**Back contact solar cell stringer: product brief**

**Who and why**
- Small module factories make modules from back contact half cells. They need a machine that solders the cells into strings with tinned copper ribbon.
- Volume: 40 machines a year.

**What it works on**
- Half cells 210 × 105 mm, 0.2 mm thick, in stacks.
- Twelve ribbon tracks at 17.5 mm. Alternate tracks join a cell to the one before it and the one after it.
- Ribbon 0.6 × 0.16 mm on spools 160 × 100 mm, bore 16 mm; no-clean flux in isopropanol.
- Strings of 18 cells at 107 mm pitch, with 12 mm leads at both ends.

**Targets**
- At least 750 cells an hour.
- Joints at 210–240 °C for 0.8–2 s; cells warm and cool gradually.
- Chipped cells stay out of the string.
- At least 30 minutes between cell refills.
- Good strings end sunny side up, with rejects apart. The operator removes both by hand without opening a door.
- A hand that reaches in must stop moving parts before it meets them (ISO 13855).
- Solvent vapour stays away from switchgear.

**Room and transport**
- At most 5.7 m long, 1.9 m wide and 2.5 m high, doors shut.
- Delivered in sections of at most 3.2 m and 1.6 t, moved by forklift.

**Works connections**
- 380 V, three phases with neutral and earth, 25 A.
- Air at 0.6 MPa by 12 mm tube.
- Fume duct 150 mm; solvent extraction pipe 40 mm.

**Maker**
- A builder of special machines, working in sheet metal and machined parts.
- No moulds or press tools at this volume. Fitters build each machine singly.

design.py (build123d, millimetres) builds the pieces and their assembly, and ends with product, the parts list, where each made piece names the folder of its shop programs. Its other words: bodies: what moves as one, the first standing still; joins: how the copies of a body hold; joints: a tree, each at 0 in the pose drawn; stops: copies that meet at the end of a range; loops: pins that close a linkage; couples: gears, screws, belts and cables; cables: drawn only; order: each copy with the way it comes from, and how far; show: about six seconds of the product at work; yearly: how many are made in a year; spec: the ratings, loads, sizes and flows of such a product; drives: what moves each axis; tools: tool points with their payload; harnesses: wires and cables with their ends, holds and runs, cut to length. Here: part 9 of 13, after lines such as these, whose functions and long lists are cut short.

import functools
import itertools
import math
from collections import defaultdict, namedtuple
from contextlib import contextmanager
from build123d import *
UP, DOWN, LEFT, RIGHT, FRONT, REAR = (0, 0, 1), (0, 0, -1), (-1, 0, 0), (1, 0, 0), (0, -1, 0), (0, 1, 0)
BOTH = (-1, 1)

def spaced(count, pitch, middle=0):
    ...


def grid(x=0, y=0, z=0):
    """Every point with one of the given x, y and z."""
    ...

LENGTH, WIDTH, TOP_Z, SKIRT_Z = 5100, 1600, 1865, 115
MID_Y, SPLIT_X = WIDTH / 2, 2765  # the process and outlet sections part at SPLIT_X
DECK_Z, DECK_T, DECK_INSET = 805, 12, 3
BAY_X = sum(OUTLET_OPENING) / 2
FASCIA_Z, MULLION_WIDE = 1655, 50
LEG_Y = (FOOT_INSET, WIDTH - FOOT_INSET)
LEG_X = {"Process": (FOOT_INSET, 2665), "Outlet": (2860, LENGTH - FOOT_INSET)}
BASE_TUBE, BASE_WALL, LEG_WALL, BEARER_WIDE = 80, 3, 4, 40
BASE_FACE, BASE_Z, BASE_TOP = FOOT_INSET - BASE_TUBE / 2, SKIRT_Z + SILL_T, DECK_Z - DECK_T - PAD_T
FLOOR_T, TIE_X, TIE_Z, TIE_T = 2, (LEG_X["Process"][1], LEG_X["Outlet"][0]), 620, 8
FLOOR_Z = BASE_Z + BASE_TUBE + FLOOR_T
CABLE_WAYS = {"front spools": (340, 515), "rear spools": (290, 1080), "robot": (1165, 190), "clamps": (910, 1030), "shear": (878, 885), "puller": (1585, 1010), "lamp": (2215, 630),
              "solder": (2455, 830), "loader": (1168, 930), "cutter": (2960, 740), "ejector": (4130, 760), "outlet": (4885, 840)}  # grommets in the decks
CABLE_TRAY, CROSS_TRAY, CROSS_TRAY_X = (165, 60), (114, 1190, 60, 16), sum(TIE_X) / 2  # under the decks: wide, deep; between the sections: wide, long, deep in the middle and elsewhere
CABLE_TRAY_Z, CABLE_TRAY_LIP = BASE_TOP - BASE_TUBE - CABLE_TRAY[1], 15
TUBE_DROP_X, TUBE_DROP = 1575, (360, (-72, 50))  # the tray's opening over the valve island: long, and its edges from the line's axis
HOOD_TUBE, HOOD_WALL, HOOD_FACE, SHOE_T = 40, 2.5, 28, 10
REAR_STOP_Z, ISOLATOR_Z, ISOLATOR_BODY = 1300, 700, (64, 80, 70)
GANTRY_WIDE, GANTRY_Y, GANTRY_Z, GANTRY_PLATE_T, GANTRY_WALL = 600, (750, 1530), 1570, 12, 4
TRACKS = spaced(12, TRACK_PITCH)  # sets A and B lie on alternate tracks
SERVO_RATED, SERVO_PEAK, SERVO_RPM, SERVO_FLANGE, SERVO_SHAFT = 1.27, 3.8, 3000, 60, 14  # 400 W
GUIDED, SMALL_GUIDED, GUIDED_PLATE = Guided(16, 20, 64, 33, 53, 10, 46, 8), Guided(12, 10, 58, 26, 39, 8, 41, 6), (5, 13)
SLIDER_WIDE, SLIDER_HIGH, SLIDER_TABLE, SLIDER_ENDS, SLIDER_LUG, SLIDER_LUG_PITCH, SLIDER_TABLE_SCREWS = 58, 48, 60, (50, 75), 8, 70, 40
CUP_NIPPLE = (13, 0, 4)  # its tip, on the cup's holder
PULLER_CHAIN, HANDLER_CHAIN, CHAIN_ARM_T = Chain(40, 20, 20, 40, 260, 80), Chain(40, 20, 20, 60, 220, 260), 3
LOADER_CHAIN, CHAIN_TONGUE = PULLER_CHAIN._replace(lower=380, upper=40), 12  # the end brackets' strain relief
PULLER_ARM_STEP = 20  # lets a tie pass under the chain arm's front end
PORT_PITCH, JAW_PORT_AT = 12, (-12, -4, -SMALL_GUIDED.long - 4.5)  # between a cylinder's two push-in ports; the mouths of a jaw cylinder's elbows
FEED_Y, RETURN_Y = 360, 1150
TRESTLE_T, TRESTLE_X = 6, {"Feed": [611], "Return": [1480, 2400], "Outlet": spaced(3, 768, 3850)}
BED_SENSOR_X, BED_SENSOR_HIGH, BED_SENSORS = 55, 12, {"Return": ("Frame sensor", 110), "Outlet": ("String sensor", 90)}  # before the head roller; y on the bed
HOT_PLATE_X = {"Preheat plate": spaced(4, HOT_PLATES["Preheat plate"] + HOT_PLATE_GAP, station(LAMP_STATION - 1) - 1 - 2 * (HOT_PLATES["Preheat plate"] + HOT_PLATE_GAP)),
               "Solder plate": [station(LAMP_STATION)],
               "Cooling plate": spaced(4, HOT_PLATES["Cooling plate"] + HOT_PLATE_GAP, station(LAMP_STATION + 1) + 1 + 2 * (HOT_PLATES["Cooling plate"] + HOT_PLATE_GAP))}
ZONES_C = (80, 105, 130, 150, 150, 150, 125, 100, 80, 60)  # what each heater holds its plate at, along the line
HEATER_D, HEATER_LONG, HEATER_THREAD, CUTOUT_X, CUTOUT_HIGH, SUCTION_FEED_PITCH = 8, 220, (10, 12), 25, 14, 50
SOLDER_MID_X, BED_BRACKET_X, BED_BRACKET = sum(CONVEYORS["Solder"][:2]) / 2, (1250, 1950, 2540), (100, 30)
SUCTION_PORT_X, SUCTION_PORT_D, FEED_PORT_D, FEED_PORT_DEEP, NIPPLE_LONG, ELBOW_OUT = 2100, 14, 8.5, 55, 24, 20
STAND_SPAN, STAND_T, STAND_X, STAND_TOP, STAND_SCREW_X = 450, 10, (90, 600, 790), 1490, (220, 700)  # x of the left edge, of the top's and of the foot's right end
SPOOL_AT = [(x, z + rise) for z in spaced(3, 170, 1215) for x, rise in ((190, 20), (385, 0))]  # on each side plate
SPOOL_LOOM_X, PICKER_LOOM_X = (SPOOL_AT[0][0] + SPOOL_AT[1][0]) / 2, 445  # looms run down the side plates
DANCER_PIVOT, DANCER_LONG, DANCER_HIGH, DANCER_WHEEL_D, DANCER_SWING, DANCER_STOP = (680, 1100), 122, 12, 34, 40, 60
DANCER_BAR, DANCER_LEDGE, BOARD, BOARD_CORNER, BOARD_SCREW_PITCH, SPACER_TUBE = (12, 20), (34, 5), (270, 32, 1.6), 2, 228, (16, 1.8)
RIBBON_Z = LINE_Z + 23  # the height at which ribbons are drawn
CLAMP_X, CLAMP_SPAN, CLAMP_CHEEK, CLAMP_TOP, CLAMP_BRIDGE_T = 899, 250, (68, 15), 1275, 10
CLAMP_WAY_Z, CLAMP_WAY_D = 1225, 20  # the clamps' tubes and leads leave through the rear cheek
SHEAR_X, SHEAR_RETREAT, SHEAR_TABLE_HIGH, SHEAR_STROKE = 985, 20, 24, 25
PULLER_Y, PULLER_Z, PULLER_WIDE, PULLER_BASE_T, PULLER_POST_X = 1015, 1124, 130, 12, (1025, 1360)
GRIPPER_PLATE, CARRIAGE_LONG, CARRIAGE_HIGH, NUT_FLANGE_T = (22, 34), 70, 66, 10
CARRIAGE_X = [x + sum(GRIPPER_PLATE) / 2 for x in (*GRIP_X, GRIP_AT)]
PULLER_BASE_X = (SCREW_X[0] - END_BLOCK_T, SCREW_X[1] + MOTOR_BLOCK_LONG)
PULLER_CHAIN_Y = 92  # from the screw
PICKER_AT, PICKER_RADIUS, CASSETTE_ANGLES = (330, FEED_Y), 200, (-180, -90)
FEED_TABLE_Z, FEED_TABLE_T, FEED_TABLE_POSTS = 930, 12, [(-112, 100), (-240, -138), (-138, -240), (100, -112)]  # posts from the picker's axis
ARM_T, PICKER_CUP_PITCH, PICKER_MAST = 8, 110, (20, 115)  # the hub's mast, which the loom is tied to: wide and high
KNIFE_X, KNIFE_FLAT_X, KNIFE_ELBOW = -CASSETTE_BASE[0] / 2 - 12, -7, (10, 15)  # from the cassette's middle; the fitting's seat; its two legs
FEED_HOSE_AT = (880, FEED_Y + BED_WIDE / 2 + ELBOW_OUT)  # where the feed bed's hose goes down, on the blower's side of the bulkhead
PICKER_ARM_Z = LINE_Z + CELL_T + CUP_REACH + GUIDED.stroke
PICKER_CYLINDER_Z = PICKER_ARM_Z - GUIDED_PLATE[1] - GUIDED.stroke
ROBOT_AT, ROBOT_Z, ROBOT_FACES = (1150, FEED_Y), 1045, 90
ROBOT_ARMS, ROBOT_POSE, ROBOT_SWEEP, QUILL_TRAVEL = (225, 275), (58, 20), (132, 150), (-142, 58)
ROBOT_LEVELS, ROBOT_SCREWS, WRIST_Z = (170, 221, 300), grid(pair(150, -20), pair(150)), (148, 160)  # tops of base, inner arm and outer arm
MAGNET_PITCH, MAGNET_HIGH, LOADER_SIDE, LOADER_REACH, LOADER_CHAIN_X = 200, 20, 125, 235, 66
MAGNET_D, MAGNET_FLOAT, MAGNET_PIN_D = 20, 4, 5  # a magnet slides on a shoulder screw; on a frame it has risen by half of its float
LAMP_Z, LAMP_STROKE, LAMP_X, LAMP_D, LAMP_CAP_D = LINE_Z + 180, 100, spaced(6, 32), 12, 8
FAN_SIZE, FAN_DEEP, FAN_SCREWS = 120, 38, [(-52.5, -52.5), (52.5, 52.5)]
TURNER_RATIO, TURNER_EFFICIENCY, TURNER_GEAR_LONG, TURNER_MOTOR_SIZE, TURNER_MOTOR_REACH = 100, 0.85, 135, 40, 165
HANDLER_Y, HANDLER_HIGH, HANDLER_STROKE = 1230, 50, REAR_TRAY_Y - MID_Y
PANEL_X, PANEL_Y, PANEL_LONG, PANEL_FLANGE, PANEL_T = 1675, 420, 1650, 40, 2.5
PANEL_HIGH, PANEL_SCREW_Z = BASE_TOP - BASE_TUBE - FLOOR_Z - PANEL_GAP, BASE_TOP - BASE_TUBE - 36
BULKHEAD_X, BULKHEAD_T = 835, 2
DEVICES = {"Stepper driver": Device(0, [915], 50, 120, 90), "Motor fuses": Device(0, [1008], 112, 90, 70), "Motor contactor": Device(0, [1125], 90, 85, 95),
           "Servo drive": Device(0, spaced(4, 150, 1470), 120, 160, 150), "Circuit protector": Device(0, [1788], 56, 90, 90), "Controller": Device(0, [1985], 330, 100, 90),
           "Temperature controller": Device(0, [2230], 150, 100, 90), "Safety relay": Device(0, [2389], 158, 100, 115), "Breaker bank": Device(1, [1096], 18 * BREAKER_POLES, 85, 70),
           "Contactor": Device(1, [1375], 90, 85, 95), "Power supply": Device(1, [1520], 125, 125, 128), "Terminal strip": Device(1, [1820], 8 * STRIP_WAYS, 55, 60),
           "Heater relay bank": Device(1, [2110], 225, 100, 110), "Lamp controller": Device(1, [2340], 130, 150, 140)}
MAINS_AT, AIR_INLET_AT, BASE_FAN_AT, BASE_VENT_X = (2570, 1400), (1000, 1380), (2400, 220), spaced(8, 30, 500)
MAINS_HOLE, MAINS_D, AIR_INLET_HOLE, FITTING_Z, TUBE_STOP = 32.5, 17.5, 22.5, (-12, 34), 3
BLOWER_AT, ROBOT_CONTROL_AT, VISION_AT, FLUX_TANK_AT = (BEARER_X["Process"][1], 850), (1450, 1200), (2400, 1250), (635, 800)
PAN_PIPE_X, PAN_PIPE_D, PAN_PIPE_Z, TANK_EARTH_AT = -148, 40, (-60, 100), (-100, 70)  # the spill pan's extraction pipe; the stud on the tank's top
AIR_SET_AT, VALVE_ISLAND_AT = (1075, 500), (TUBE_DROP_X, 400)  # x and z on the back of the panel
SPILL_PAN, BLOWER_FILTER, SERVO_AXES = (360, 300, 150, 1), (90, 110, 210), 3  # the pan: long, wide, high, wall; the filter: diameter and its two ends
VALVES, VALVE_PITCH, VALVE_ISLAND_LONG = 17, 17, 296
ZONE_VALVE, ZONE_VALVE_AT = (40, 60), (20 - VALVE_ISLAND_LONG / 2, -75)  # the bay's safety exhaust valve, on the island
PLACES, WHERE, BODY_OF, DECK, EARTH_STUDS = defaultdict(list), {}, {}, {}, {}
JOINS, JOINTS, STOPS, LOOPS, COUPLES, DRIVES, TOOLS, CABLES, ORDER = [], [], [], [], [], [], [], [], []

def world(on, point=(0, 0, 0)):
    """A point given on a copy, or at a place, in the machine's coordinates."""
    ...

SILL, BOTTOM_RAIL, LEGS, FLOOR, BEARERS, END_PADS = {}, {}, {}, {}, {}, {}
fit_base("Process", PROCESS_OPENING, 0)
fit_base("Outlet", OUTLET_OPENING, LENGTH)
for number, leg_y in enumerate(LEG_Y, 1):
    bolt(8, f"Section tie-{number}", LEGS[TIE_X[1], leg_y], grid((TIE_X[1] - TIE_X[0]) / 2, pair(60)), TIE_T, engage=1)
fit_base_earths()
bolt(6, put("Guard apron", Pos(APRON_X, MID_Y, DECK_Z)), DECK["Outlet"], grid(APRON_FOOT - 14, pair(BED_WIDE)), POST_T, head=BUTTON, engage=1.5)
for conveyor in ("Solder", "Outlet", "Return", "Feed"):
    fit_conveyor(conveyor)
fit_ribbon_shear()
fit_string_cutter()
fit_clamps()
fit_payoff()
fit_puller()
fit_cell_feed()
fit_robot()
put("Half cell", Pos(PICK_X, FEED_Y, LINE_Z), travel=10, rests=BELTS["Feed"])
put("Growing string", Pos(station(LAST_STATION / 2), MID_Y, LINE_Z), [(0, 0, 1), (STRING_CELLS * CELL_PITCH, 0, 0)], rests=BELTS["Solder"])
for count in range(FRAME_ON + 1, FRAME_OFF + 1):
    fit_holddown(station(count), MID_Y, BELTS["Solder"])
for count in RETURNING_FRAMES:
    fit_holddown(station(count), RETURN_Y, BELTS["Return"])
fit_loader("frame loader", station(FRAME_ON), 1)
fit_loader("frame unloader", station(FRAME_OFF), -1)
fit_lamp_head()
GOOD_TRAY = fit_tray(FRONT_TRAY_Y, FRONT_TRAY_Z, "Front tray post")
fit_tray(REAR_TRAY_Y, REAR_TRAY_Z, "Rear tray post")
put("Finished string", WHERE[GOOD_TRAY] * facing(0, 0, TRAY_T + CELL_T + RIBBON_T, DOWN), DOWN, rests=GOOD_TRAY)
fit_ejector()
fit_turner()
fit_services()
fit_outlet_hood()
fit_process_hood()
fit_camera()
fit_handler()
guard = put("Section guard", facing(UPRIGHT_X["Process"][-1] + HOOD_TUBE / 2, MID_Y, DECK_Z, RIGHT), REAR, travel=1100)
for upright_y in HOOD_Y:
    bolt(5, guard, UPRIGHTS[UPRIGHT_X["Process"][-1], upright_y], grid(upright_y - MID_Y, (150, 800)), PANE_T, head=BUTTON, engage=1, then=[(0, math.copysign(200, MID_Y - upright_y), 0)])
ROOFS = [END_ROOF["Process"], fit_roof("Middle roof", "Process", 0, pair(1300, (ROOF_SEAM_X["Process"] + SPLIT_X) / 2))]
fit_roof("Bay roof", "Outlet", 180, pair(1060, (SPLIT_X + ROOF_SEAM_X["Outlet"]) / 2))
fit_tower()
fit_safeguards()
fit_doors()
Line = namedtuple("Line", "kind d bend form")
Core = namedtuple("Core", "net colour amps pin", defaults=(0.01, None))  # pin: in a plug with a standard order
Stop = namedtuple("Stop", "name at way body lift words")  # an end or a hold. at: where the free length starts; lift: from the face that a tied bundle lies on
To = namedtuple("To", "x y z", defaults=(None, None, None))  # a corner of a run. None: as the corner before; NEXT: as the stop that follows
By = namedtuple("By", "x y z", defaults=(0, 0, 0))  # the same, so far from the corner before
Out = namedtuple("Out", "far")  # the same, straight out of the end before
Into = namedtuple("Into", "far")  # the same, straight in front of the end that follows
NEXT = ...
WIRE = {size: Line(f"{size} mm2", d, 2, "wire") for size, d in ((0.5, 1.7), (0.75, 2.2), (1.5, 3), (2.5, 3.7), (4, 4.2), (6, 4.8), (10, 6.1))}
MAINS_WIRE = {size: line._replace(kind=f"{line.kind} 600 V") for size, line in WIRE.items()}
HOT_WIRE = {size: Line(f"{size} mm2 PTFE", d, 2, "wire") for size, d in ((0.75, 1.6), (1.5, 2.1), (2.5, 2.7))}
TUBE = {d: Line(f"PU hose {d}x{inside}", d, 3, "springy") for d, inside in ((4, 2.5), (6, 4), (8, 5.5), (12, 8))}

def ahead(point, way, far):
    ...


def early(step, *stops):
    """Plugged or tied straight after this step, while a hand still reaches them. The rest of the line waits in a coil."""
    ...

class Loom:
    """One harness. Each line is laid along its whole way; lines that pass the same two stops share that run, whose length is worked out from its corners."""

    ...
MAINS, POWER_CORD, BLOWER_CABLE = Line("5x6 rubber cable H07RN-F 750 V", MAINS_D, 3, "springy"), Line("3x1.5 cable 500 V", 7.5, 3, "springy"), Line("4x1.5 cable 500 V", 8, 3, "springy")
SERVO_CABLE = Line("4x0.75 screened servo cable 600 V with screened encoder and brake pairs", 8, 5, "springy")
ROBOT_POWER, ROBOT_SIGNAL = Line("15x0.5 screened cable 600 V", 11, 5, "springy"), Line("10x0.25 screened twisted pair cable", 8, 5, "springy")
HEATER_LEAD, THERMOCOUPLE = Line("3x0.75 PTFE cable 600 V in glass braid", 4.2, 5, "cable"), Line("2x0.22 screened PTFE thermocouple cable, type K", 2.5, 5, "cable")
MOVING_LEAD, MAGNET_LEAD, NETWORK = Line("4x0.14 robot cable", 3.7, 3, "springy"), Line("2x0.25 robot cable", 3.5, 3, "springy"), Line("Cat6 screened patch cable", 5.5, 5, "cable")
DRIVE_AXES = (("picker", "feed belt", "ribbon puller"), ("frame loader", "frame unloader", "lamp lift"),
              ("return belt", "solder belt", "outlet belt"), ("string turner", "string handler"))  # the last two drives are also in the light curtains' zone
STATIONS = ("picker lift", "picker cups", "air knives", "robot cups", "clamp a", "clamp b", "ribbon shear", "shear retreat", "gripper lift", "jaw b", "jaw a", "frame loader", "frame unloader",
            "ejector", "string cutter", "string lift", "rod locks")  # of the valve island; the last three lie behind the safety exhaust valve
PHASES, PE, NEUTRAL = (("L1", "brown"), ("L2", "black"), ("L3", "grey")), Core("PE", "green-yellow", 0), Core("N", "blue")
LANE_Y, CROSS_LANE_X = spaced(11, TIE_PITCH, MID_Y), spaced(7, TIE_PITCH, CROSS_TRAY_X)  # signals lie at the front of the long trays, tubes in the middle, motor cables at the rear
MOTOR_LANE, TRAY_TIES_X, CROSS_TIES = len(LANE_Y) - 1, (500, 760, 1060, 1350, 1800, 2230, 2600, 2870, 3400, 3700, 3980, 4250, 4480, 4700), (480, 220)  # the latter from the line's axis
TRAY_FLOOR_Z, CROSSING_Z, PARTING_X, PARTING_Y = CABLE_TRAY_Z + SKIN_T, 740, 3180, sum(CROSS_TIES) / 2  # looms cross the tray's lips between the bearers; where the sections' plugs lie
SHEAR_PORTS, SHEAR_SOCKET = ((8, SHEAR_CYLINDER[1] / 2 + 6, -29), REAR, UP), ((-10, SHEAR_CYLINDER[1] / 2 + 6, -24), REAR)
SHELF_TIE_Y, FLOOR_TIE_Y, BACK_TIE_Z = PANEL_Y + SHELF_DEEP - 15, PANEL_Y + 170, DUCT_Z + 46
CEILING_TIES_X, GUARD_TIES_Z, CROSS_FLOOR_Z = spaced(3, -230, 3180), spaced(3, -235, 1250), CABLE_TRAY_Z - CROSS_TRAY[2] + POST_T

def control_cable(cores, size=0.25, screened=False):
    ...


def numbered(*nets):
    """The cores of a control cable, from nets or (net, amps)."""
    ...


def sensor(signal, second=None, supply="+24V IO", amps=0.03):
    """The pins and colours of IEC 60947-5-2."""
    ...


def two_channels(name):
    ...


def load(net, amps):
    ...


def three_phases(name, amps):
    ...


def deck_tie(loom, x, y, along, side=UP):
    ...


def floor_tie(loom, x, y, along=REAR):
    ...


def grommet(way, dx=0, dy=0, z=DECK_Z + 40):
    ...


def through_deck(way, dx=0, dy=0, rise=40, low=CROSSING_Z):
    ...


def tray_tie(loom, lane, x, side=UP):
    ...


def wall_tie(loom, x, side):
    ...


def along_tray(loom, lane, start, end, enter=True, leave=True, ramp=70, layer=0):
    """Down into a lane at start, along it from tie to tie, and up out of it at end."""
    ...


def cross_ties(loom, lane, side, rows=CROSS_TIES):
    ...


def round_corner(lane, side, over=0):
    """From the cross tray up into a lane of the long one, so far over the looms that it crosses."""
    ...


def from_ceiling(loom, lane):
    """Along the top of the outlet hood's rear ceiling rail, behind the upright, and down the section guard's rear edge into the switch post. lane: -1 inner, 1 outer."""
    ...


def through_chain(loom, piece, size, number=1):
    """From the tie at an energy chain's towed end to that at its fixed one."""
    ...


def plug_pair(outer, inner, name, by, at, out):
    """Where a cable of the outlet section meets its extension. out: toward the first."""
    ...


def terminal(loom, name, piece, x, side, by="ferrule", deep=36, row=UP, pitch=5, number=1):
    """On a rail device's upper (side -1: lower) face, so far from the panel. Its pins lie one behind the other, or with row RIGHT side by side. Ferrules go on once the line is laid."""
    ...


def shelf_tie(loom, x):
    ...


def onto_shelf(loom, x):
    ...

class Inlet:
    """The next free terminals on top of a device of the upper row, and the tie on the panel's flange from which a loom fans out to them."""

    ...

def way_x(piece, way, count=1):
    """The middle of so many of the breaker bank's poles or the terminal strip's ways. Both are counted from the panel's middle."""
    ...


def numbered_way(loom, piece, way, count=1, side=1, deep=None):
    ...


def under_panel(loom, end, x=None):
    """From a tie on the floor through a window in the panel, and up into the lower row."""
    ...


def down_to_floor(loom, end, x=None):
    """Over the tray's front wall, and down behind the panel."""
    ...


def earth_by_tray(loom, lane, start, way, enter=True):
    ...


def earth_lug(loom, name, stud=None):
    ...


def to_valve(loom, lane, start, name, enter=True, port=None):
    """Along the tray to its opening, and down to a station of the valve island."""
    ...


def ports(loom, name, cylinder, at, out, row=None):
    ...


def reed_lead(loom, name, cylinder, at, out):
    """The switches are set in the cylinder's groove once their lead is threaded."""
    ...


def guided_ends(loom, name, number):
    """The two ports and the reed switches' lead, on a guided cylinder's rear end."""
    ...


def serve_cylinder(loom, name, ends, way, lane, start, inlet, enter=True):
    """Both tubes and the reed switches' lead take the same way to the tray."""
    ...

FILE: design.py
# ---- Supply, earth and the units in the base
def wire_mains():
    loom, (_, high, deep), (x, y) = Loom("Mains"), ISOLATOR_BODY, MAINS_AT
    cores = lambda name: [PE, NEUTRAL._replace(net=f"N {name}", amps=10), *three_phases(name, 23)]
    gland = loom.hold((x, y, FLOOR_Z + sum(FITTING_Z) / 2), UP, by="Mains gland-1")
    line = loom.end("isolator line", "Isolator-1", "ferrule", (0, -high / 2, -56), FRONT, pitch=12)
    works = loom.loose_end("works supply", "open", (x - 2000, WIDTH - 20, MAINS_D / 2 + 1), RIGHT)
    loom.lay(MAINS, cores("supply"), works, To(x), To(y=y), gland, By(z=110), By(170), To(NEXT, NEXT, FLOOR_Z + 220), line)
    along_x, along_y = LEG_X["Process"][1] - 65, PANEL_Y - 190
    ties = [*(floor_tie(loom, along_x, at) for at in spaced(3, -300, 750)), To(y=NEXT), floor_tie(loom, BASE_FAN_AT[0] + 80, PANEL_Y - 115, RIGHT), To(BASE_FAN_AT[0] - 100), To(2130, NEXT),
            *(floor_tie(loom, at, along_y, RIGHT) for at in spaced(3, -280, 1790))]
    jacket = loom.loose_end("jacket", "strip", (ties[-1].at[0] - 120, along_y, FLOOR_Z + MAINS_D / 2 + 0.5), LEFT)
    loom.lay(MAINS, cores("isolated"), loom.end("isolator load", "Isolator-1", "ferrule", (0, 18, -deep), DOWN, pitch=12), To(y=y), By(z=-250), To(NEXT, 1170, NEXT), *ties, jacket)
    loom.lay(MAINS_WIRE[6], cores("isolated")[1:], jacket, To(NEXT), To(y=NEXT), numbered_way(loom, "Breaker bank", 1, 4, -1, 44))
    loom.lay(MAINS_WIRE[6], [PE], jacket, Out(40), By(y=70), To(NEXT), To(y=NEXT), numbered_way(loom, "Terminal strip", 0, 1, -1, 38))  # the longest core


def wire_earths():
    loom, (wide, _, deep), under_rails = Loom("Earths"), ISOLATOR_BODY, BASE_TOP - BASE_TUBE - 15
    block_at = lambda name, at, out: loom.end(f"earth block {name}", "Isolator-1", "ferrule", at, out, after="Isolator-1")
    loom.lay(WIRE[6], [PE], earth_lug(loom, "Process hood"), Out(22), Into(22), block_at("hood", (0, -wide / 2, -12), FRONT))
    loom.lay(WIRE[6], [PE], earth_lug(loom, "Process base"), To(y=NEXT), To(MAINS_AT[0] - 40, z=NEXT), floor_tie(loom, MAINS_AT[0], LEG_Y[1] - 55, RIGHT), To(CROSS_LANE_X[0] - 5),
             To(NEXT, NEXT, FLOOR_Z + 100), loom.tie("Section tie-2", (CROSS_LANE_X[2], LEG_Y[1] - BASE_TUBE / 2 - TIE_T, CROSS_FLOOR_Z + 5), FRONT, UP, TIE_T), To(z=NEXT), Into(25),
             block_at("base", (wide / 2 - 18, -18, -deep), DOWN))
    loom.lay(WIRE[6], [PE], earth_lug(loom, "Process deck"), Out(50), To(z=under_rails), To(CROSS_LANE_X[0] - 5), By(y=45), Into(25), block_at("deck", (wide / 2 - 8, under_rails - ISOLATOR_Z, -deep), DOWN))
    ways, lane, cross = iter((30, 31)), 9, 5
    drop = way_x("Terminal strip", 31)
    home = lambda: [*along_tray(loom, lane, CROSS_TRAY_X, drop, False, ramp=30), *down_to_floor(loom, numbered_way(loom, "Terminal strip", next(ways), side=-1), drop)]
    inside, front = LEG_X["Outlet"][0] + BASE_TUBE / 2 + 8, [*cross_ties(loom, cross, -1), *round_corner(lane, -1, 20)]
    loom.lay(WIRE[6], [PE], earth_lug(loom, "Outlet base"), To(y=NEXT), loom.tie(FLOOR["Outlet"], (inside + 60, LEG_Y[0] + 60, FLOOR_Z), UP, RIGHT, FLOOR_T), To(inside), To(z=CROSS_FLOOR_Z + 25), To(NEXT),
             By(y=60, z=-20), *front, *home())
    loom.lay(WIRE[6], [PE], earth_lug(loom, "Outlet deck"), Out(40), To(inside), To(z=CROSS_FLOOR_Z + 35), To(NEXT), By(y=60, z=-30), *front, *home())


def wire_base_units():
    loom, strip = Loom("Base units"), "Terminal strip"
    end = numbered_way(loom, strip, 4, 3, -1)
    loom.lay(POWER_CORD, [Core("L2 robot", "brown", 5), NEUTRAL._replace(amps=5), PE], loom.end("robot supply", "Robot controller-1", "C13", (160, -175, 45), FRONT), Out(35), To(NEXT, 850, NEXT),
             floor_tie(loom, end.at[0], 790), *under_panel(loom, end))
    loom.lay(BLOWER_CABLE, [*three_phases("blower", 1.1), PE], loom.end("blower", "Suction blower-1", "screw", (35, 0, 205), RIGHT, pitch=2), To(y=700), By(z=-60), To(NEXT, z=FLOOR_Z + 60), To(z=NEXT),
             *under_panel(loom, numbered_way(loom, strip, 13, 4, -1)))
    loom.lay(control_cable(2), load("+24V base fan", 0.3), loom.end("base fan", "Cooling fan-1", "lead", (-FAN_SIZE / 2, 0, 30), LEFT), Out(40), To(2170, NEXT, NEXT),
             floor_tie(loom, 2130, BASE_FAN_AT[1] - 30, RIGHT), To(NEXT), By(y=40, z=20), To(y=NEXT), numbered_way(loom, strip, 38, 2, -1))

    loom = Loom("Air controls")  # along the panel's back, and round its top flange
    control, safety = Inlet(loom, "Controller", 2, 2), Inlet(loom, "Safety relay", 2)
    ties = [loom.tie("Mounting panel-1", (x, PANEL_Y + PANEL_T, BACK_TIE_Z), REAR, RIGHT, PANEL_T) for x in (*spaced(3, 275, TUBE_DROP_X), 2200)]
    rise = lambda: [To(NEXT), To(y=SHELF_TIE_Y + 80, z=PANEL_SCREW_Z - 70), To(z=NEXT)]
    from_air_set = [To(y=PANEL_Y + 140), To(AIR_SET_AT[0] + 120), To(ties[0].at[0] - 40, NEXT, NEXT), *ties[:3]]
    loom.lay(control_cable(2, 0.5), load("dump valve", 0.2), loom.end("dump valve", "Air set-1", "M12 4", (62, 50, 56), UP), *from_air_set, ties[3], *rise(), *safety.to("dump valve"))
    loom.lay(control_cable(3), sensor("air pressure"), loom.end("pressure switch", "Air set-1", "M8 3", (-62, 0, 70), UP), *from_air_set, *rise(), *control.to("pressure switch"))
    coils = [*((f"{name} valve", 0.04) for name in STATIONS), "picker blow-off", "robot blow-off", "picker vacuum", "robot vacuum", ("+24V IO", 0.1), *3 * [("0V", 0.3)]]
    loom.lay(control_cable(25, 0.14), numbered(*coils), loom.end("valve island", "Valve island-1", "D-sub 25", (-VALVE_ISLAND_LONG / 2, 0, 20), LEFT), Out(28), To(ties[2].at[0] - 35, NEXT, NEXT), ties[2],
             *rise(), *control.to("valve island", pitch=2.5))
    loom.lay(control_cable(4), sensor("zone vented", "zone valve", "+24V safety", 0.2), loom.end("zone valve", "Valve island-1", "M12 4", (ZONE_VALVE_AT[0] - ZONE_VALVE[0] / 2, ZONE_VALVE_AT[1], 35), LEFT), Out(45),
             To(ties[2].at[0] - 30, NEXT, NEXT), *ties[2:], *rise(), *safety.to("zone valve"))


def wire_flux_tank():
    loom, lane, x = Loom("Flux tank"), 4, FLUX_TANK_AT[0] - 30
    up = [To(NEXT, NEXT, CABLE_TRAY_Z - 40), wall_tie(loom, x, REAR), To(z=CROSSING_Z)]
    plug = lambda name, z, key: [loom.end(name, "Flux tank-1", "M12 4", (60, 28, z), REAR, keyed=key), Out(45), To(NEXT), *up]
    loom.lay(control_cable(2, 0.5), load("+24V flux pump", 0.4), *plug("flux pump", 275, "A-coded"), *Inlet(loom, "Motor fuses").by_tray(lane, x, "flux pump"))
    loom.lay(control_cable(2, 0.14, True), numbered("tank level Ex+", "tank level Ex-"), *plug("tank level", 240, "B-coded, blue"), *Inlet(loom, "Controller").by_tray(lane, x, "tank level"))
    loom.lay(WIRE[4], [PE], loom.end("tank earth", "Flux tank-1", "ring M6", (*TANK_EARTH_AT, 235), RIGHT, UP), To(NEXT), *up, *earth_by_tray(loom, lane, x, 18))


def wire_hoses():
    loom, (filter_d, first, last) = Loom("Hoses"), BLOWER_FILTER
    fitting = lambda name, on, at, out, port=False: loom.end(name, on, "fitting", at, out, port=port)
    ties = [loom.tie("Bulkhead-1", (BULKHEAD_X + BULKHEAD_T, y, AIR_SET_AT[1]), RIGHT, REAR, BULKHEAD_T) for y in spaced(3, -270, 880)]
    loom.lay(TUBE[12], 1, fitting("air inlet", "Air inlet-1", (0, 0, FITTING_Z[0] + TUBE_STOP), DOWN, True), Out(100), To(NEXT, AIR_INLET_AT[1] - 80, NEXT), *ties, To(y=NEXT), fitting("air set in", "Air set-1", (80, 0, 38), RIGHT))
    loom.lay(TUBE[12], 1, fitting("air set out", "Air set-1", (-80, 0, 38), LEFT), Out(70), Into(70), fitting("island supply", "Valve island-1", (VALVE_ISLAND_LONG / 2, -30, 16), RIGHT))
    solder, feed = (fitting(f"{name.lower()} bed", f"{name} nipple-1", (0, NIPPLE_LONG + d / 2, ELBOW_OUT), REAR, True) for name, d in (("Solder", 16), ("Feed", 10)))
    early("Feed nipple-1", feed)
    inlets = [fitting(f"filter {k}", "Suction blower-1", (-45, y, 48 + filter_d / 2), UP) for k, y in enumerate((last - 20, first + 35), 1)]
    loom.lay(Line("silicone suction hose 18x14", 18, 3, "springy"), 1, solder, To(z=CABLE_TRAY_Z), Into(120), inlets[0])
    ties = [tray_tie(loom, MOTOR_LANE, x, DOWN) for x in spaced(3, 350, TUBE_DROP_X - 85)]
    loom.lay(Line("PU suction hose 10x8", 10, 3, "springy"), 1, feed, To(FEED_HOSE_AT[0]), To(z=CABLE_TRAY_Z - 40), To(FEED_HOSE_AT[0] + 60, NEXT, NEXT), *ties, To(NEXT), Into(120), inlets[1])
    for number, (name, at) in enumerate((("feed", (60, 0, 290)), ("return", (85, 60, 240))), 1):
        loom.lay(Line("conductive PTFE hose 10x8", 10, 3, "springy"), 1, fitting(f"flux {name}", f"Flux nipple-{number}", (0, 0, NIPPLE_LONG), UP, True), To(z=CABLE_TRAY_Z - 20), Into(50),
                 fitting(f"tank {name}", "Flux tank-1", at, UP, number > 1))


def wire_robot():
    loom, x = Loom("Robot"), CABLE_WAYS["robot"][0]
    axes = range(1, 5)
    power = [*(Core(f"robot {k} {phase}", "black", 1.5) for k in axes for phase in "UVW"), *(Core(f"robot brake{pole}", "black", 0.3) for pole in "+-"), PE]
    signals = numbered(*(f"robot encoder {k}{pole}" for k in axes for pole in "+-"), ("robot 5V", 0.4), ("robot 0V", 0.4))
    way = [loom.hold(grommet("robot", -5, 0, DECK_Z + 60), UP), To(z=CROSSING_Z - 15), To(NEXT, PANEL_Y - 60), To(y=PANEL_Y + 30, z=NEXT), shelf_tie(loom, x - 15), By(y=110), To(x + 60, z=NEXT), floor_tie(loom, x + 60, 740)]
    for name, line, cores, by, side in (("power", ROBOT_POWER, power, "M23 17", -1), ("signals", ROBOT_SIGNAL, signals, "M23 12", 1)):
        loom.lay(line, cores, loom.end(f"robot {name}", "Robot base-1", by, (-110, 22 * side - 10, 70), LEFT, exit=DOWN), Out(50), To(NEXT, NEXT, DECK_Z + 130), *way, By(y=70), Into(60),
                 loom.end(f"controller {name}", "Robot controller-1", by, (25 * side - 135, -175, 45), FRONT))

    loom, x = Loom("Robot link"), ROBOT_CONTROL_AT[0] + 20
    up = [To(y=NEXT), By(z=60), To(NEXT, z=CABLE_TRAY_Z - 40), wall_tie(loom, x, REAR), To(z=CROSSING_Z)]
    loom.lay(NETWORK, 1, loom.end("robot network", "Robot controller-1", "RJ45", (0, -175, 130), FRONT), *up, *Inlet(loom, "Controller", 1, 2).by_tray(2, x, "robot network", by="RJ45"))
    loom.lay(control_cable(4), two_channels("robot stop"), loom.end("robot stop", "Robot controller-1", "pluggable 3.81 4", (45, -175, 130), FRONT), *up, *Inlet(loom, "Safety relay").by_tray(2, x, "robot stop"))

    loom, x = Loom("Robot air"), CABLE_WAYS["robot"][0] + 11
    loom.lay(TUBE[6], 1, loom.end("robot air", "Robot base-1", "fitting", (-110, -44, 32), LEFT), Out(60), *through_deck("robot", 11, 0, 100), To(y=PANEL_Y, z=NEXT), shelf_tie(loom, x), By(y=60),
             To(y=LANE_Y[0] - 50, z=CROSSING_Z), *to_valve(loom, 2, x, "robot cups"))
    cover, quill = ROBOT_LEVELS[2] + 90, ROBOT_LEVELS[2] - QUILL_TRAVEL[0] + 25
    loom.lay(TUBE[6], 1, loom.end("arm air", "Robot outer arm-1", "fitting", (120, 0, cover), UP), To(z=ROBOT_Z + 610), To(NEXT, NEXT), loom.end("quill air", "Robot quill-1", "fitting", (0, 0, quill), UP))
    for number, (x, y, _) in enumerate(grid(BOTH, BOTH), 3):  # from the hollow quill
        loom.lay(TUBE[4], 1, cup_nipple(loom, number), Out(20), To(y=NEXT, z=NEXT), loom.end(f"wrist {number - 2}", "Robot wrist-1", "fitting", (23 * x, 6 * y, sum(WRIST_Z) / 2), (x, 0, 0)))

    loom = Loom("Robot arch", "Robot base-1")  # comes with the robot: the wires of the outer arm's three motors, and its air, rise through the hollow shoulder
    shoulder, elbow = (loom.end(name, on, "lead", at, UP, pitch=0.5) for name, on, at in (("shoulder", "Robot inner arm-1", (0, 0, ROBOT_LEVELS[1])), ("elbow", "Robot outer arm-1", (0, 0, cover))))
    way = [shoulder, {"cover": "conduit 16"}, To(z=ROBOT_Z + 720), To(NEXT, NEXT), elbow]
    loom.lay(Line("AWG24 flex PTFE 600 V", 1.1, 2, "wire"), [*power[3:], *signals[2:]], *way)
    loom.lay(TUBE[4], 1, *way)


def cup_nipple(loom, number):
    return loom.end(f"cup {number}", f"Suction cup-{number}", "fitting", CUP_NIPPLE, RIGHT, port=True)


# ---- Servo cables
def wire_servos():
    left, middle, right, bay = (Loom(f"Servos {name}") for name in ("left", "middle", "right", "bay"))
    gear = lambda number: (f"Gear motor-{number}", (0, SERVO_FLANGE / 2 + 12, -186), REAR)
    slider = lambda on, stroke, out: (on, (20 * out[0], stroke + SLIDER_ENDS[1] + (100 if out[1] else 70), 21), out)
    ramp, rise = 75, 55

    def lay(loom, axis, socket, *way):
        amps, braked = 0.9 if "slider" in socket[0] or "Turner" in socket[0] else 2.8, next(entry["brake"] for entry in DRIVES if entry["joint"] == axis)
        cores = [*(Core(f"{axis} {phase}", colour, amps) for phase, (_, colour) in zip("UVW", PHASES)), PE, Core(f"{axis} data+", "white 0.25 mm2", 0.1), Core(f"{axis} data-", "blue 0.25 mm2", 0.1),
                 *[Core(f"{axis} brake+", "red 0.25 mm2", 0.3), Core(f"{axis} brake-", "violet 0.25 mm2", 0.3)] * braked]
        number = next(k for k, axes in enumerate(DRIVE_AXES, 1) if axis in axes)
        end = terminal(loom, f"{axis} drive", "Servo drive", drive_x(axis), 1, f"pluggable 5.08 {len(cores)}", 100, number=number)
        parted = next((k for k, item in enumerate(way) if isinstance(item, Stop) and "mates" in item.words), None)
        motor = (loom if parted is None else bay).end(f"{axis} motor", socket[0], "M17 8", *socket[1:])
        if parted is not None:
            bay.lay(SERVO_CABLE, cores, motor, *way[:parted + 1])
            motor, *way = way[parted + 1:]
        loom.lay(SERVO_CABLE, cores, motor, *way, *onto_shelf(loom, drive_x(axis)), By(y=-50), To(y=PANEL_Y, z=CROSSING_Z + 5), To(y=NEXT), end)

    def drive_x(axis):
        return next(spaced(SERVO_AXES, 40, x)[axes.index(axis)] for x, axes in zip(DEVICES["Servo drive"].x, DRIVE_AXES) if axis in axes)

    def tray(loom, axis, start, enter=True):
        return along_tray(loom, MOTOR_LANE, start, drive_x(axis), enter, ramp=ramp)

    lay(left, "picker", gear(5), Out(60), *tray(left, "picker", PICKER_AT[0] - 30))
    lay(left, "feed belt", gear(4), Out(60), *through_deck("front spools", 6, -10, rise), *tray(left, "feed belt", grommet("front spools", 6)[0]))
    x = CABLE_WAYS["clamps"][0] + 60
    lay(left, "frame loader", slider("Frame slider-1", RETURN_Y - MID_Y, LEFT), To(NEXT), To(y=1430, z=NEXT), deck_tie(left, x, 1370, REAR), deck_tie(left, x, 1220, REAR), By(y=-55),
        *through_deck("clamps", -9, 8, 75), *tray(left, "frame loader", x - 20))
    lay(middle, "ribbon puller", ("Puller motor-1", (0, SERVO_FLANGE / 2 + 12, -111), REAR), To(z=CROSSING_Z), To(y=LANE_Y[-2]), To(CABLE_WAYS["puller"][0] - 100, NEXT, NEXT),
        tray_tie(middle, MOTOR_LANE, CABLE_WAYS["puller"][0] - 150), By(-50), To(drive_x("ribbon puller"), LANE_Y[-2], CROSSING_Z))
    lay(middle, "return belt", gear(3), Out(90), *through_deck("puller", 10, 7, rise), To(drive_x("return belt"), LANE_Y[-1] + 30))
    x = CABLE_WAYS["solder"][0]
    into_lane = [To(y=NEXT, z=NEXT)]
    lay(right, "frame unloader", slider("Frame slider-2", RETURN_Y - MID_Y, LEFT), To(NEXT), To(y=1420, z=NEXT), deck_tie(right, x + 5, 1350, REAR), deck_tie(right, x + 5, 1060, REAR), By(y=-55),
        *through_deck("solder", 5, 9, 100, CROSSING_Z), *into_lane, *tray(right, "frame unloader", x, False))
    lay(right, "lamp lift", slider("Lamp slider-1", LAMP_STROKE, REAR), Out(40), *through_deck("lamp", 10, 6, 30), *tray(right, "lamp lift", grommet("lamp", 10)[0]))
    lay(right, "solder belt", gear(1), Out(60), *through_deck("solder", 10, 2, 75, CROSSING_Z + 20), *into_lane, *tray(right, "solder belt", x, False))
    turner = ("Turner motor-1", (14 - TURNER_MOTOR_REACH, -TURNER_MOTOR_SIZE / 2 - 12, SERVO_FLANGE / 2 - TURNER_GEAR_LONG), FRONT)
    for axis, socket, way, y in (("outlet belt", gear(2), through_deck("outlet", 7, 10, 89, CROSSING_Z + 20), LANE_Y[-1]),
                                 ("string turner", turner, [Out(65), *through_deck("outlet", 7, -5, rise, CROSSING_Z + 20)], LANE_Y[-1] - 24)):
        lay(right, axis, socket, *way, *into_lane, *along_tray(bay, MOTOR_LANE, CABLE_WAYS["outlet"][0], PARTING_X, False, False), By(-55), Into(40),
            *plug_pair(bay, right, axis, "M17 8", (PARTING_X, y, TRAY_FLOOR_Z + 13), RIGHT), Out(40), To(PARTING_X - 165, NEXT, NEXT), *tray(right, axis, PARTING_X, False))
    motor = slider("Handler slider-1", HANDLER_STROKE, RIGHT)  # its cable keeps behind the gantry's travel and in front of the rear light curtain
    lay(right, "string handler", motor, Out(40), To(BAY_X - 170, z=NEXT), bay.tie("Gantry plate-1", (BAY_X - 230, world(*motor[:2])[1], GANTRY_Z), DOWN, RIGHT, GANTRY_PLATE_T), To(BAY_X - GANTRY_WIDE / 2 - 60),
        To(z=FASCIA_Z + HOOD_TUBE + 20), To(CEILING_TIES_X[0] + 60, NEXT, NEXT), *from_ceiling(bay, 1), *cross_ties(bay, 1, 1, CROSS_TIES[:1]),
        *plug_pair(bay, right, "string handler", "M17 8", (CROSS_LANE_X[1] - 5, MID_Y + PARTING_Y, CROSS_FLOOR_Z + 11), REAR), *cross_ties(right, 1, 1, CROSS_TIES[1:]), *round_corner(MOTOR_LANE - 1, 1),
        *tray(right, "string handler", CROSS_TRAY_X, False))


# ---- Cell feed and ribbon feed
def plate_tie(loom, number, x, z, outside=1):
    side = BOTH[number - 1]
    return loom.tie(f"Spool plate-{number}", (x, MID_Y + side * (STAND_SPAN + STAND_T + outside * STAND_T) / 2, z), (0, side * outside, 0), UP, STAND_T)

def wire_cell_feed():
    loom, lane, (x, y) = Loom("Cell feed"), 1, PICKER_AT
    control, steppers = Inlet(loom, "Controller", 3), Inlet(loom, "Stepper driver", 2)
    mast = loom.tie("Picker hub-1", (x, y + GUIDED.thick / 2, PICKER_CYLINDER_Z + PICKER_MAST[1] - 8), FRONT, UP)  # the loom rises along the picker's axis, and twists
    start = grommet("front spools", 9)[0]
    way = [mast, {"cover": "spiral"}, To(z=STAND_TOP + 10), To(NEXT, NEXT), *(plate_tie(loom, 1, PICKER_LOOM_X, z) for z in (1320, 1150)), To(z=DECK_Z + 135), *through_deck("front spools", 9, 5)]
    cylinder, over_arm = "Guided cylinder-4", [Out(30), To(z=PICKER_ARM_Z + 22), To(NEXT, NEXT)]
    ends = ports(loom, "picker lift", cylinder, (0, -GUIDED.thick, -30), FRONT), reed_lead(loom, "picker lift", cylinder, (0, -GUIDED.thick, -16), FRONT)
    serve_cylinder(loom, "picker lift", early(cylinder, *ends), [*over_arm, *way], lane, start, control)
    for number in (1, 2):
        loom.lay(TUBE[4], 1, cup_nipple(loom, number), Out(18), To(x + 158, z=PICKER_ARM_Z + 20), To(x + 135, NEXT, NEXT), loom.tie_on("Picker arm-1", (110, 0, ARM_T), UP, RIGHT), By(-35), By(-30, 5, 6), To(NEXT, NEXT, PICKER_ARM_Z + 16), *way,
                 *to_valve(loom, lane, start, "picker cups"))
    start = x - 41  # under the table, and down beside the picker's motor
    way = [loom.hold((x - 115, y, DECK_Z + 13), RIGHT), By(20), To(start - 20, z=DECK_Z + 30), To(start + 3), To(z=CROSSING_Z), By(y=80), To(y=y + 150, z=NEXT), deck_tie(loom, start, y + 200, REAR, DOWN), By(y=50)]
    for number, joining in ((1, [To(x - 145, NEXT, NEXT)]), (2, [To(x - 150, y - 115, NEXT), To(y=NEXT)])):
        lift, (out, leg) = f"stack lift {number}", KNIFE_ELBOW
        windings = numbered(*((f"{lift} {phase}", 1.5) for phase in ("A+", "A-", "B+", "B-")))
        loom.lay(control_cable(4, 0.34), windings, loom.end(lift, f"Stack lift-{number}", "lead", (-21, 0, -100), LEFT, pitch=1), *([Out(30), *joining] if number > 1 else []), *way, *steppers.by_tray(lane, start, lift))
        loom.lay(control_cable(3, 0.14), sensor(f"cassette {number}"), loom.end(f"cassette {number}", f"Cassette sensor-{number}", "lead", (0, 0, 20), UP, pitch=1), Out(50), *[By(40)] * (number < 2), *joining, *way,
                 *control.by_tray(lane, start, f"cassette {number}"))
        loom.lay(TUBE[4], 1, loom.end(f"air knife {number}", f"Elbow fitting-{number}", "fitting", (0, leg, out), REAR, port=True), To(z=FEED_TABLE_Z - 40), *[To(x - 150, z=DECK_Z + 45)] * (number < 2), *joining, *way,
                 *to_valve(loom, lane, start, "air knives"))


def wire_payoff():
    for number, (side, lane, aside) in enumerate((("front", 3, -7), ("rear", 5, 0)), 1):
        loom, way = Loom(f"Pay-off {side}"), f"{side} spools"
        fuses = Inlet(loom, "Motor fuses", len(SPOOL_AT), 3)
        ties = early(f"Payoff motor-{len(TRACKS)}", *(plate_tie(loom, number, SPOOL_LOOM_X, z - 65) for _, z in SPOOL_AT[1::2]))
        for seat in range(len(SPOOL_AT)):
            spool = seat + 1 + (number - 1) * len(SPOOL_AT)
            loom.lay(control_cable(3, 0.5), sensor(f"spool {spool} run", None, f"+24V spool {spool}", 1.6), loom.end(f"spool {spool}", f"Payoff motor-{spool}", "M12 4", (30, 0, -14), RIGHT), To(NEXT),
                     *ties[seat // 2::-1], By(z=-45), *through_deck(way, aside), *fuses.by_tray(lane, grommet(way, aside)[0], f"spool {spool}"))


def wire_ribbon_feed():
    loom, lane = Loom("Ribbon clamps"), 6
    control, cheek_y = Inlet(loom, "Controller", 3), MID_Y + CLAMP_SPAN / 2 + CLAMP_CHEEK[1]
    start, gather = CABLE_WAYS["clamps"][0], [To(NEXT, NEXT, DECK_Z + 60), loom.hold(grommet("clamps", -2, -8, DECK_Z + 20), UP), To(z=CROSSING_Z)]
    way = [To(y=cheek_y + 50), To(z=RIBBON_Z + 135), To(y=cheek_y + 12, z=RIBBON_Z + 80), *(loom.tie("Clamp cheek-2", (CLAMP_X, cheek_y, z), REAR, UP, CLAMP_CHEEK[1]) for z in (RIBBON_Z + 50, RIBBON_Z - 60)), By(z=-35), *gather]
    for number, name in enumerate(("clamp a", "clamp b"), 1):
        serve_cylinder(loom, name, guided_ends(loom, name, number), [To(z=CLAMP_WAY_Z), To(NEXT, cheek_y - 50), *way], lane, start, control)
    supply = (-spaced(VALVES, VALVE_PITCH)[STATIONS.index("clamp a")], -25, 62)
    loom.lay(TUBE[4], 2, loom.end("regulator", "Clamp regulator-1", "fitting", (0, 8, 12), REAR, UP, pitch=8), *way, *to_valve(loom, lane, start, "regulator", port=supply))
    mouth = world("Dancer board-1", (BOARD[0] / 2 + 2.5, 0, BOARD[2] + 2))
    board = loom.ends["dancer board"] = Stop("dancer board", mouth, REAR, "frame", None, {"board": "Dancer board-1", "ref": "J1"})
    loom.lay(control_cable(len(TRACKS) + 2, 0.14), numbered(*(f"RUN{k + 1}" for k in range(len(TRACKS))), ("GND>0V", 0.2), ("+24V>+24V IO", 0.2)), board,
             loom.tie("Dancer rest-1", world("Dancer board-1", (BOARD[0] / 2 + 40, 0, 0)), UP, REAR), By(y=35), By(30, 0, 30), By(45), By(z=-80), To(NEXT, NEXT, DECK_Z + 190), plate_tie(loom, 2, DANCER_PIVOT[0] + 25, DECK_Z + 150, -1),
             By(z=-60), *gather, *control.by_tray(lane, start, "dancer board", pitch=4))

    loom, lane, (start, y) = Loom("Ribbon shear"), 5, CABLE_WAYS["shear"]
    control = Inlet(loom, "Controller", 3)
    gather = [To(NEXT, NEXT, DECK_Z + 40), loom.hold(grommet("shear", z=DECK_Z - DECK_T), UP), To(z=CROSSING_Z)]
    way = [*early("@ribbon shear", deck_tie(loom, start, y - 70, REAR)), By(y=20), *gather]
    ends = early("Shear cylinder-1", ports(loom, "ribbon shear", "Shear cylinder-1", *SHEAR_PORTS), loom.end("ribbon shear reeds", "Shear cylinder-1", "M8 4", *SHEAR_SOCKET))
    serve_cylinder(loom, "ribbon shear", ends, [To(y=MID_Y - 95), To(NEXT, z=DECK_Z + 75), To(y=MID_Y - 35, z=NEXT), *way], lane, start, control)
    face = -30 - SHEAR_RETREAT
    ends = early("Shear slide-1", ports(loom, "shear retreat", "Shear slide-1", (face, -24, 10), LEFT), reed_lead(loom, "shear retreat", "Shear slide-1", (face, -42, 5), LEFT))
    serve_cylinder(loom, "shear retreat", ends, [To(NEXT), *way], lane, start, control)
    loom.lay(control_cable(2, 0.14, True), numbered("tray level Ex+", "tray level Ex-"), loom.end("tray level", "Level switch-1", "lead", (0, 0, NIPPLE_LONG), UP, pitch=1), Out(65), To(start - 35, z=DECK_Z + 60),
             *gather, *control.by_tray(lane, start, "tray level"))  # it comes down over the drip pan


def wire_gripper():
    loom, lane, x = Loom("Gripper"), 7, CARRIAGE_X[2]
    control, start = Inlet(loom, "Controller", 3), grommet("clamps", 7)[0]
    arm = loom.tie_on("Puller chain arm-1", (0, -36, PULLER_ARM_STEP + CHAIN_ARM_T), UP, REAR, CHAIN_ARM_T)
    way = [arm, By(y=35), To(x - 60, PULLER_Y + 45, NEXT), To(y=NEXT), *through_chain(loom, "Puller chain", PULLER_CHAIN),
           loom.tie("Puller base-1", (PULLER_BASE_X[0] + 14, PULLER_Y + PULLER_CHAIN_Y, PULLER_Z), UP, RIGHT, PULLER_BASE_T), To(start - 30), By(z=-100), *through_deck("clamps", 7, 6, 80)]
    serve_cylinder(loom, "gripper lift", guided_ends(loom, "gripper lift", 3), [Out(36), To(y=arm.at[1] - 18, z=NEXT), *way], lane, start, control)
    plate = loom.tie_on("Gripper plate-1", (GRIPPER_PLATE[1], 80, 45), RIGHT, REAR, GRIPPER_PLATE[1] - GRIPPER_PLATE[0])
    loop = [plate, By(y=22), To(x + 62, MID_Y + 135), To(z=NEXT), To(NEXT)]  # behind the robot's reach
    for number, name in enumerate(("jaw b", "jaw a"), 1):
        cylinder = f"Jaw cylinder-{number}"
        ends = ports(loom, name, cylinder, JAW_PORT_AT, REAR), reed_lead(loom, name, cylinder, (2, -4, -SMALL_GUIDED.long - 2.5), REAR)
        serve_cylinder(loom, name, ends, [Out(44), To(z=NEXT), To(NEXT, plate.at[1] - 18), *loop, *way], lane, start, control)


def wire_loader(name, number, hand, lane, way, aside):
    """The magnets' leads run along the arm and loop down to the column; all lines then take the energy chain."""
    loom, arm, column = Loom(name.capitalize()), f"Loader arm-{number}", f"Loader column-{number}"
    control, (x, y, z), start, enter = Inlet(loom, "Controller", 3 + (hand > 0), 1 + (hand > 0)), world(arm), grommet(way, *aside)[0], hand > 0
    chain = through_chain(loom, "Loader chain", LOADER_CHAIN, number)
    gather = [To(NEXT, NEXT, DECK_Z + 42), loom.hold(grommet(way, z=DECK_Z + 5), UP), To(z=CROSSING_Z)] if enter else []
    onward = [By(y=-20), *gather] if enter else [To(y=NEXT), deck_tie(loom, start + 115, grommet(way, *aside)[1], RIGHT), By(-30), By(-45, 0, 38), *through_deck(way, *aside), To(start - 70, NEXT, NEXT)]
    towed = [To(y=chain[0].at[1] - 24, z=NEXT), To(NEXT), *chain, *onward]
    serve_cylinder(loom, name, guided_ends(loom, name, 4 + number), [Out(50), *towed], lane, start, control, enter)
    near, top = y + MAGNET_PITCH / 2 - LOADER_REACH, z + ARM_T / 2
    slant = tuple(Vector(-hand * LOADER_SIDE, y - near, 0).normalized())
    ties = early(f"Frame magnet-{2 * number}", *(loom.tie(arm, (x + hand * LOADER_SIDE, near - back, top), UP, REAR) for back in (MAGNET_PITCH - 70, 55)))
    root = [loom.tie(arm, (x + hand * 62, y - 60, top), UP, slant), To(x + hand * 10, y - 8, top + 9), To(x - hand * 60), To(y=NEXT, z=NEXT),
            loom.tie_on(column, (-hand * 15, SLIDER_TABLE / 2 + 16 - TRESTLE_T, 80), FRONT, RIGHT, TRESTLE_T), To(x + hand * 18), *towed]
    joining = ahead((*root[0].at[:2], top + 4), slant, -22)
    for magnet, first in ((2 * number - 1, [By(y=30, z=26), To(NEXT, ties[0].at[1] - 18, NEXT), *ties, By(y=18), By(-hand * 18, 32), joining]), (2 * number, [By(-hand * 6, 14, 28), joining])):
        loom.lay(MAGNET_LEAD, load(f"magnet {magnet}", 0.1), loom.end(f"magnet {magnet}", f"Frame magnet-{magnet}", "lead", (-hand * MAGNET_D / 2, 0, -6), (-hand, 0, 0), pitch=1), Out(24), *first, *root,
                 *control.by_tray(lane, start, f"magnet {magnet}", enter))
    if enter:
        loom.lay(control_cable(3, 0.14), sensor("frame there"), bed_sensor(loom, "Frame sensor-1"), Out(45), By(y=-55), To(z=DECK_Z + 45), To(start + 20), *gather, *control.by_tray(lane, start, "frame sensor"))


def bed_sensor(loom, on):
    """Its lead leaves sideways, between the bed and the belt's lower run."""
    return loom.end(on[:-2].lower(), on, "lead", (-4, 0, BED_SENSOR_HIGH - 3), LEFT, pitch=1)


# ---- Heat
def wire_heaters(name, heaters, ties_x, y, way, aside):
    """The leads drop behind the bed, and are tied only on the deck, where it is cool."""
    loom, relays, lane, plates = Loom(name), DEVICES["Heater relay bank"], 9, [x for xs in HOT_PLATE_X.values() for x in xs]
    inputs, relay_x = Inlet(loom, "Temperature controller", len(heaters), 4), spaced(len(ZONES_C), relays.wide / len(ZONES_C) - 1, relays.x[0])
    drop, start, preheat = round(sum(relay_x[number - 1] for number in heaters) / len(heaters)), grommet(way, *aside)[0], 1 in heaters
    if preheat:
        trunk = [To(NEXT, NEXT, DECK_Z + 45), loom.hold(grommet(way, *aside, DECK_Z - DECK_T), UP), To(z=CROSSING_Z), *along_tray(loom, lane, start, drop, leave=False)]
    else:
        trunk = [To(NEXT), loom.hold((start - 5, y - 60, DECK_Z + 8), REAR), By(y=-25), *through_deck(way, *aside), To(y=NEXT, z=NEXT), tray_tie(loom, lane, start - 75)]
    leave = lambda x, layer: along_tray(loom, lane, x - math.copysign(1, x - trunk[-1].at[0]), x, False, ramp=50, layer=layer)
    for number in heaters:
        end = loom.end(f"heater {number}", f"Cartridge heater-{number}", "lead", (0, 0, 6), UP, pitch=1.5)
        at, side = end.at[0], BOTH[end.at[0] < start]
        plate = 1 + min(range(len(plates)), key=lambda k: abs(plates[k] - at))
        ties = early("@solder conveyor", *(deck_tie(loom, x, y, RIGHT) for x in ties_x[::side] if side * (x - at) > 30 and side * (start - x) > 0))
        if at > BED_BRACKET_X[-1] + BED_BRACKET[0] / 2:  # over the unloader's way
            fall = [To(ties[0].at[0] + 45), To(y=NEXT, z=NEXT), *ties]
        else:
            fall = [To(y=y, z=DECK_Z + 60 if preheat and not ties else NEXT), *ties]
        loom.lay(HEATER_LEAD, [Core(f"plate {plate} L", "brown", 1.7), NEUTRAL._replace(amps=1.7), PE], end, Out(36), *fall, *trunk, *leave(drop, 10),
                 *down_to_floor(loom, terminal(loom, f"relay {number}", "Heater relay bank", relay_x[number - 1], -1, deep=50, pitch=8), drop))
        loom.lay(THERMOCOUPLE, [Core(f"heater {number} K+", "green", 0), Core(f"heater {number} K-", "white", 0)], end, *fall, *trunk, *leave(inputs.x, 18), *onto_shelf(loom, inputs.x)[:-1],
                 *inputs.to(f"thermocouple {number}"))
        if number in (1, len(ZONES_C)):  # the two ends of the cut-outs' chain
            safety, tab = Inlet(loom, "Safety relay"), cutout_tab(loom, *((1, -1) if preheat else (len(plates), 1)))
            loom.lay(HOT_WIRE[0.75], [Core(f"cut-outs {0 if preheat else len(plates)}", "white")], *early("@solder conveyor", tab), Out(10), To(y=end.at[1] + 36), *fall, *trunk,
                     *(along_tray(loom, lane, trunk[-1].at[0], safety.x, False) if preheat else [By(-30), To(z=CROSSING_Z)]), *onto_shelf(loom, safety.x)[:-1], *safety.to("cut-outs"))
    if preheat:
        loom.lay(HOT_WIRE[2.5], [PE], earth_lug(loom, "bed"), Out(40), *trunk, *leave(way_x("Terminal strip", 29), 0), *down_to_floor(loom, numbered_way(loom, "Terminal strip", 29, side=-1)))


def cutout_tab(loom, number, side, piece="Thermal cutout"):
    return loom.end(f"cut-out {number}{'ab'[side > 0]}", f"{piece}-{number}", "flag 4.8", (5 * side, 0, CUTOUT_HIGH + 2), (side, 0, 0))


def wire_cutouts():
    loom = Loom("Cut-outs", "Earth stud-5")
    for number in range(1, len(PLACES["Thermal cutout"])):  # in series, and over the heaters' leads
        loom.lay(HOT_WIRE[0.75], [Core(f"cut-outs {number}", "white")], cutout_tab(loom, number, 1), Out(8), By(12, 0, 6), To(world(f"Thermal cutout-{number + 1}")[0] - 26), Into(7), cutout_tab(loom, number + 1, -1))
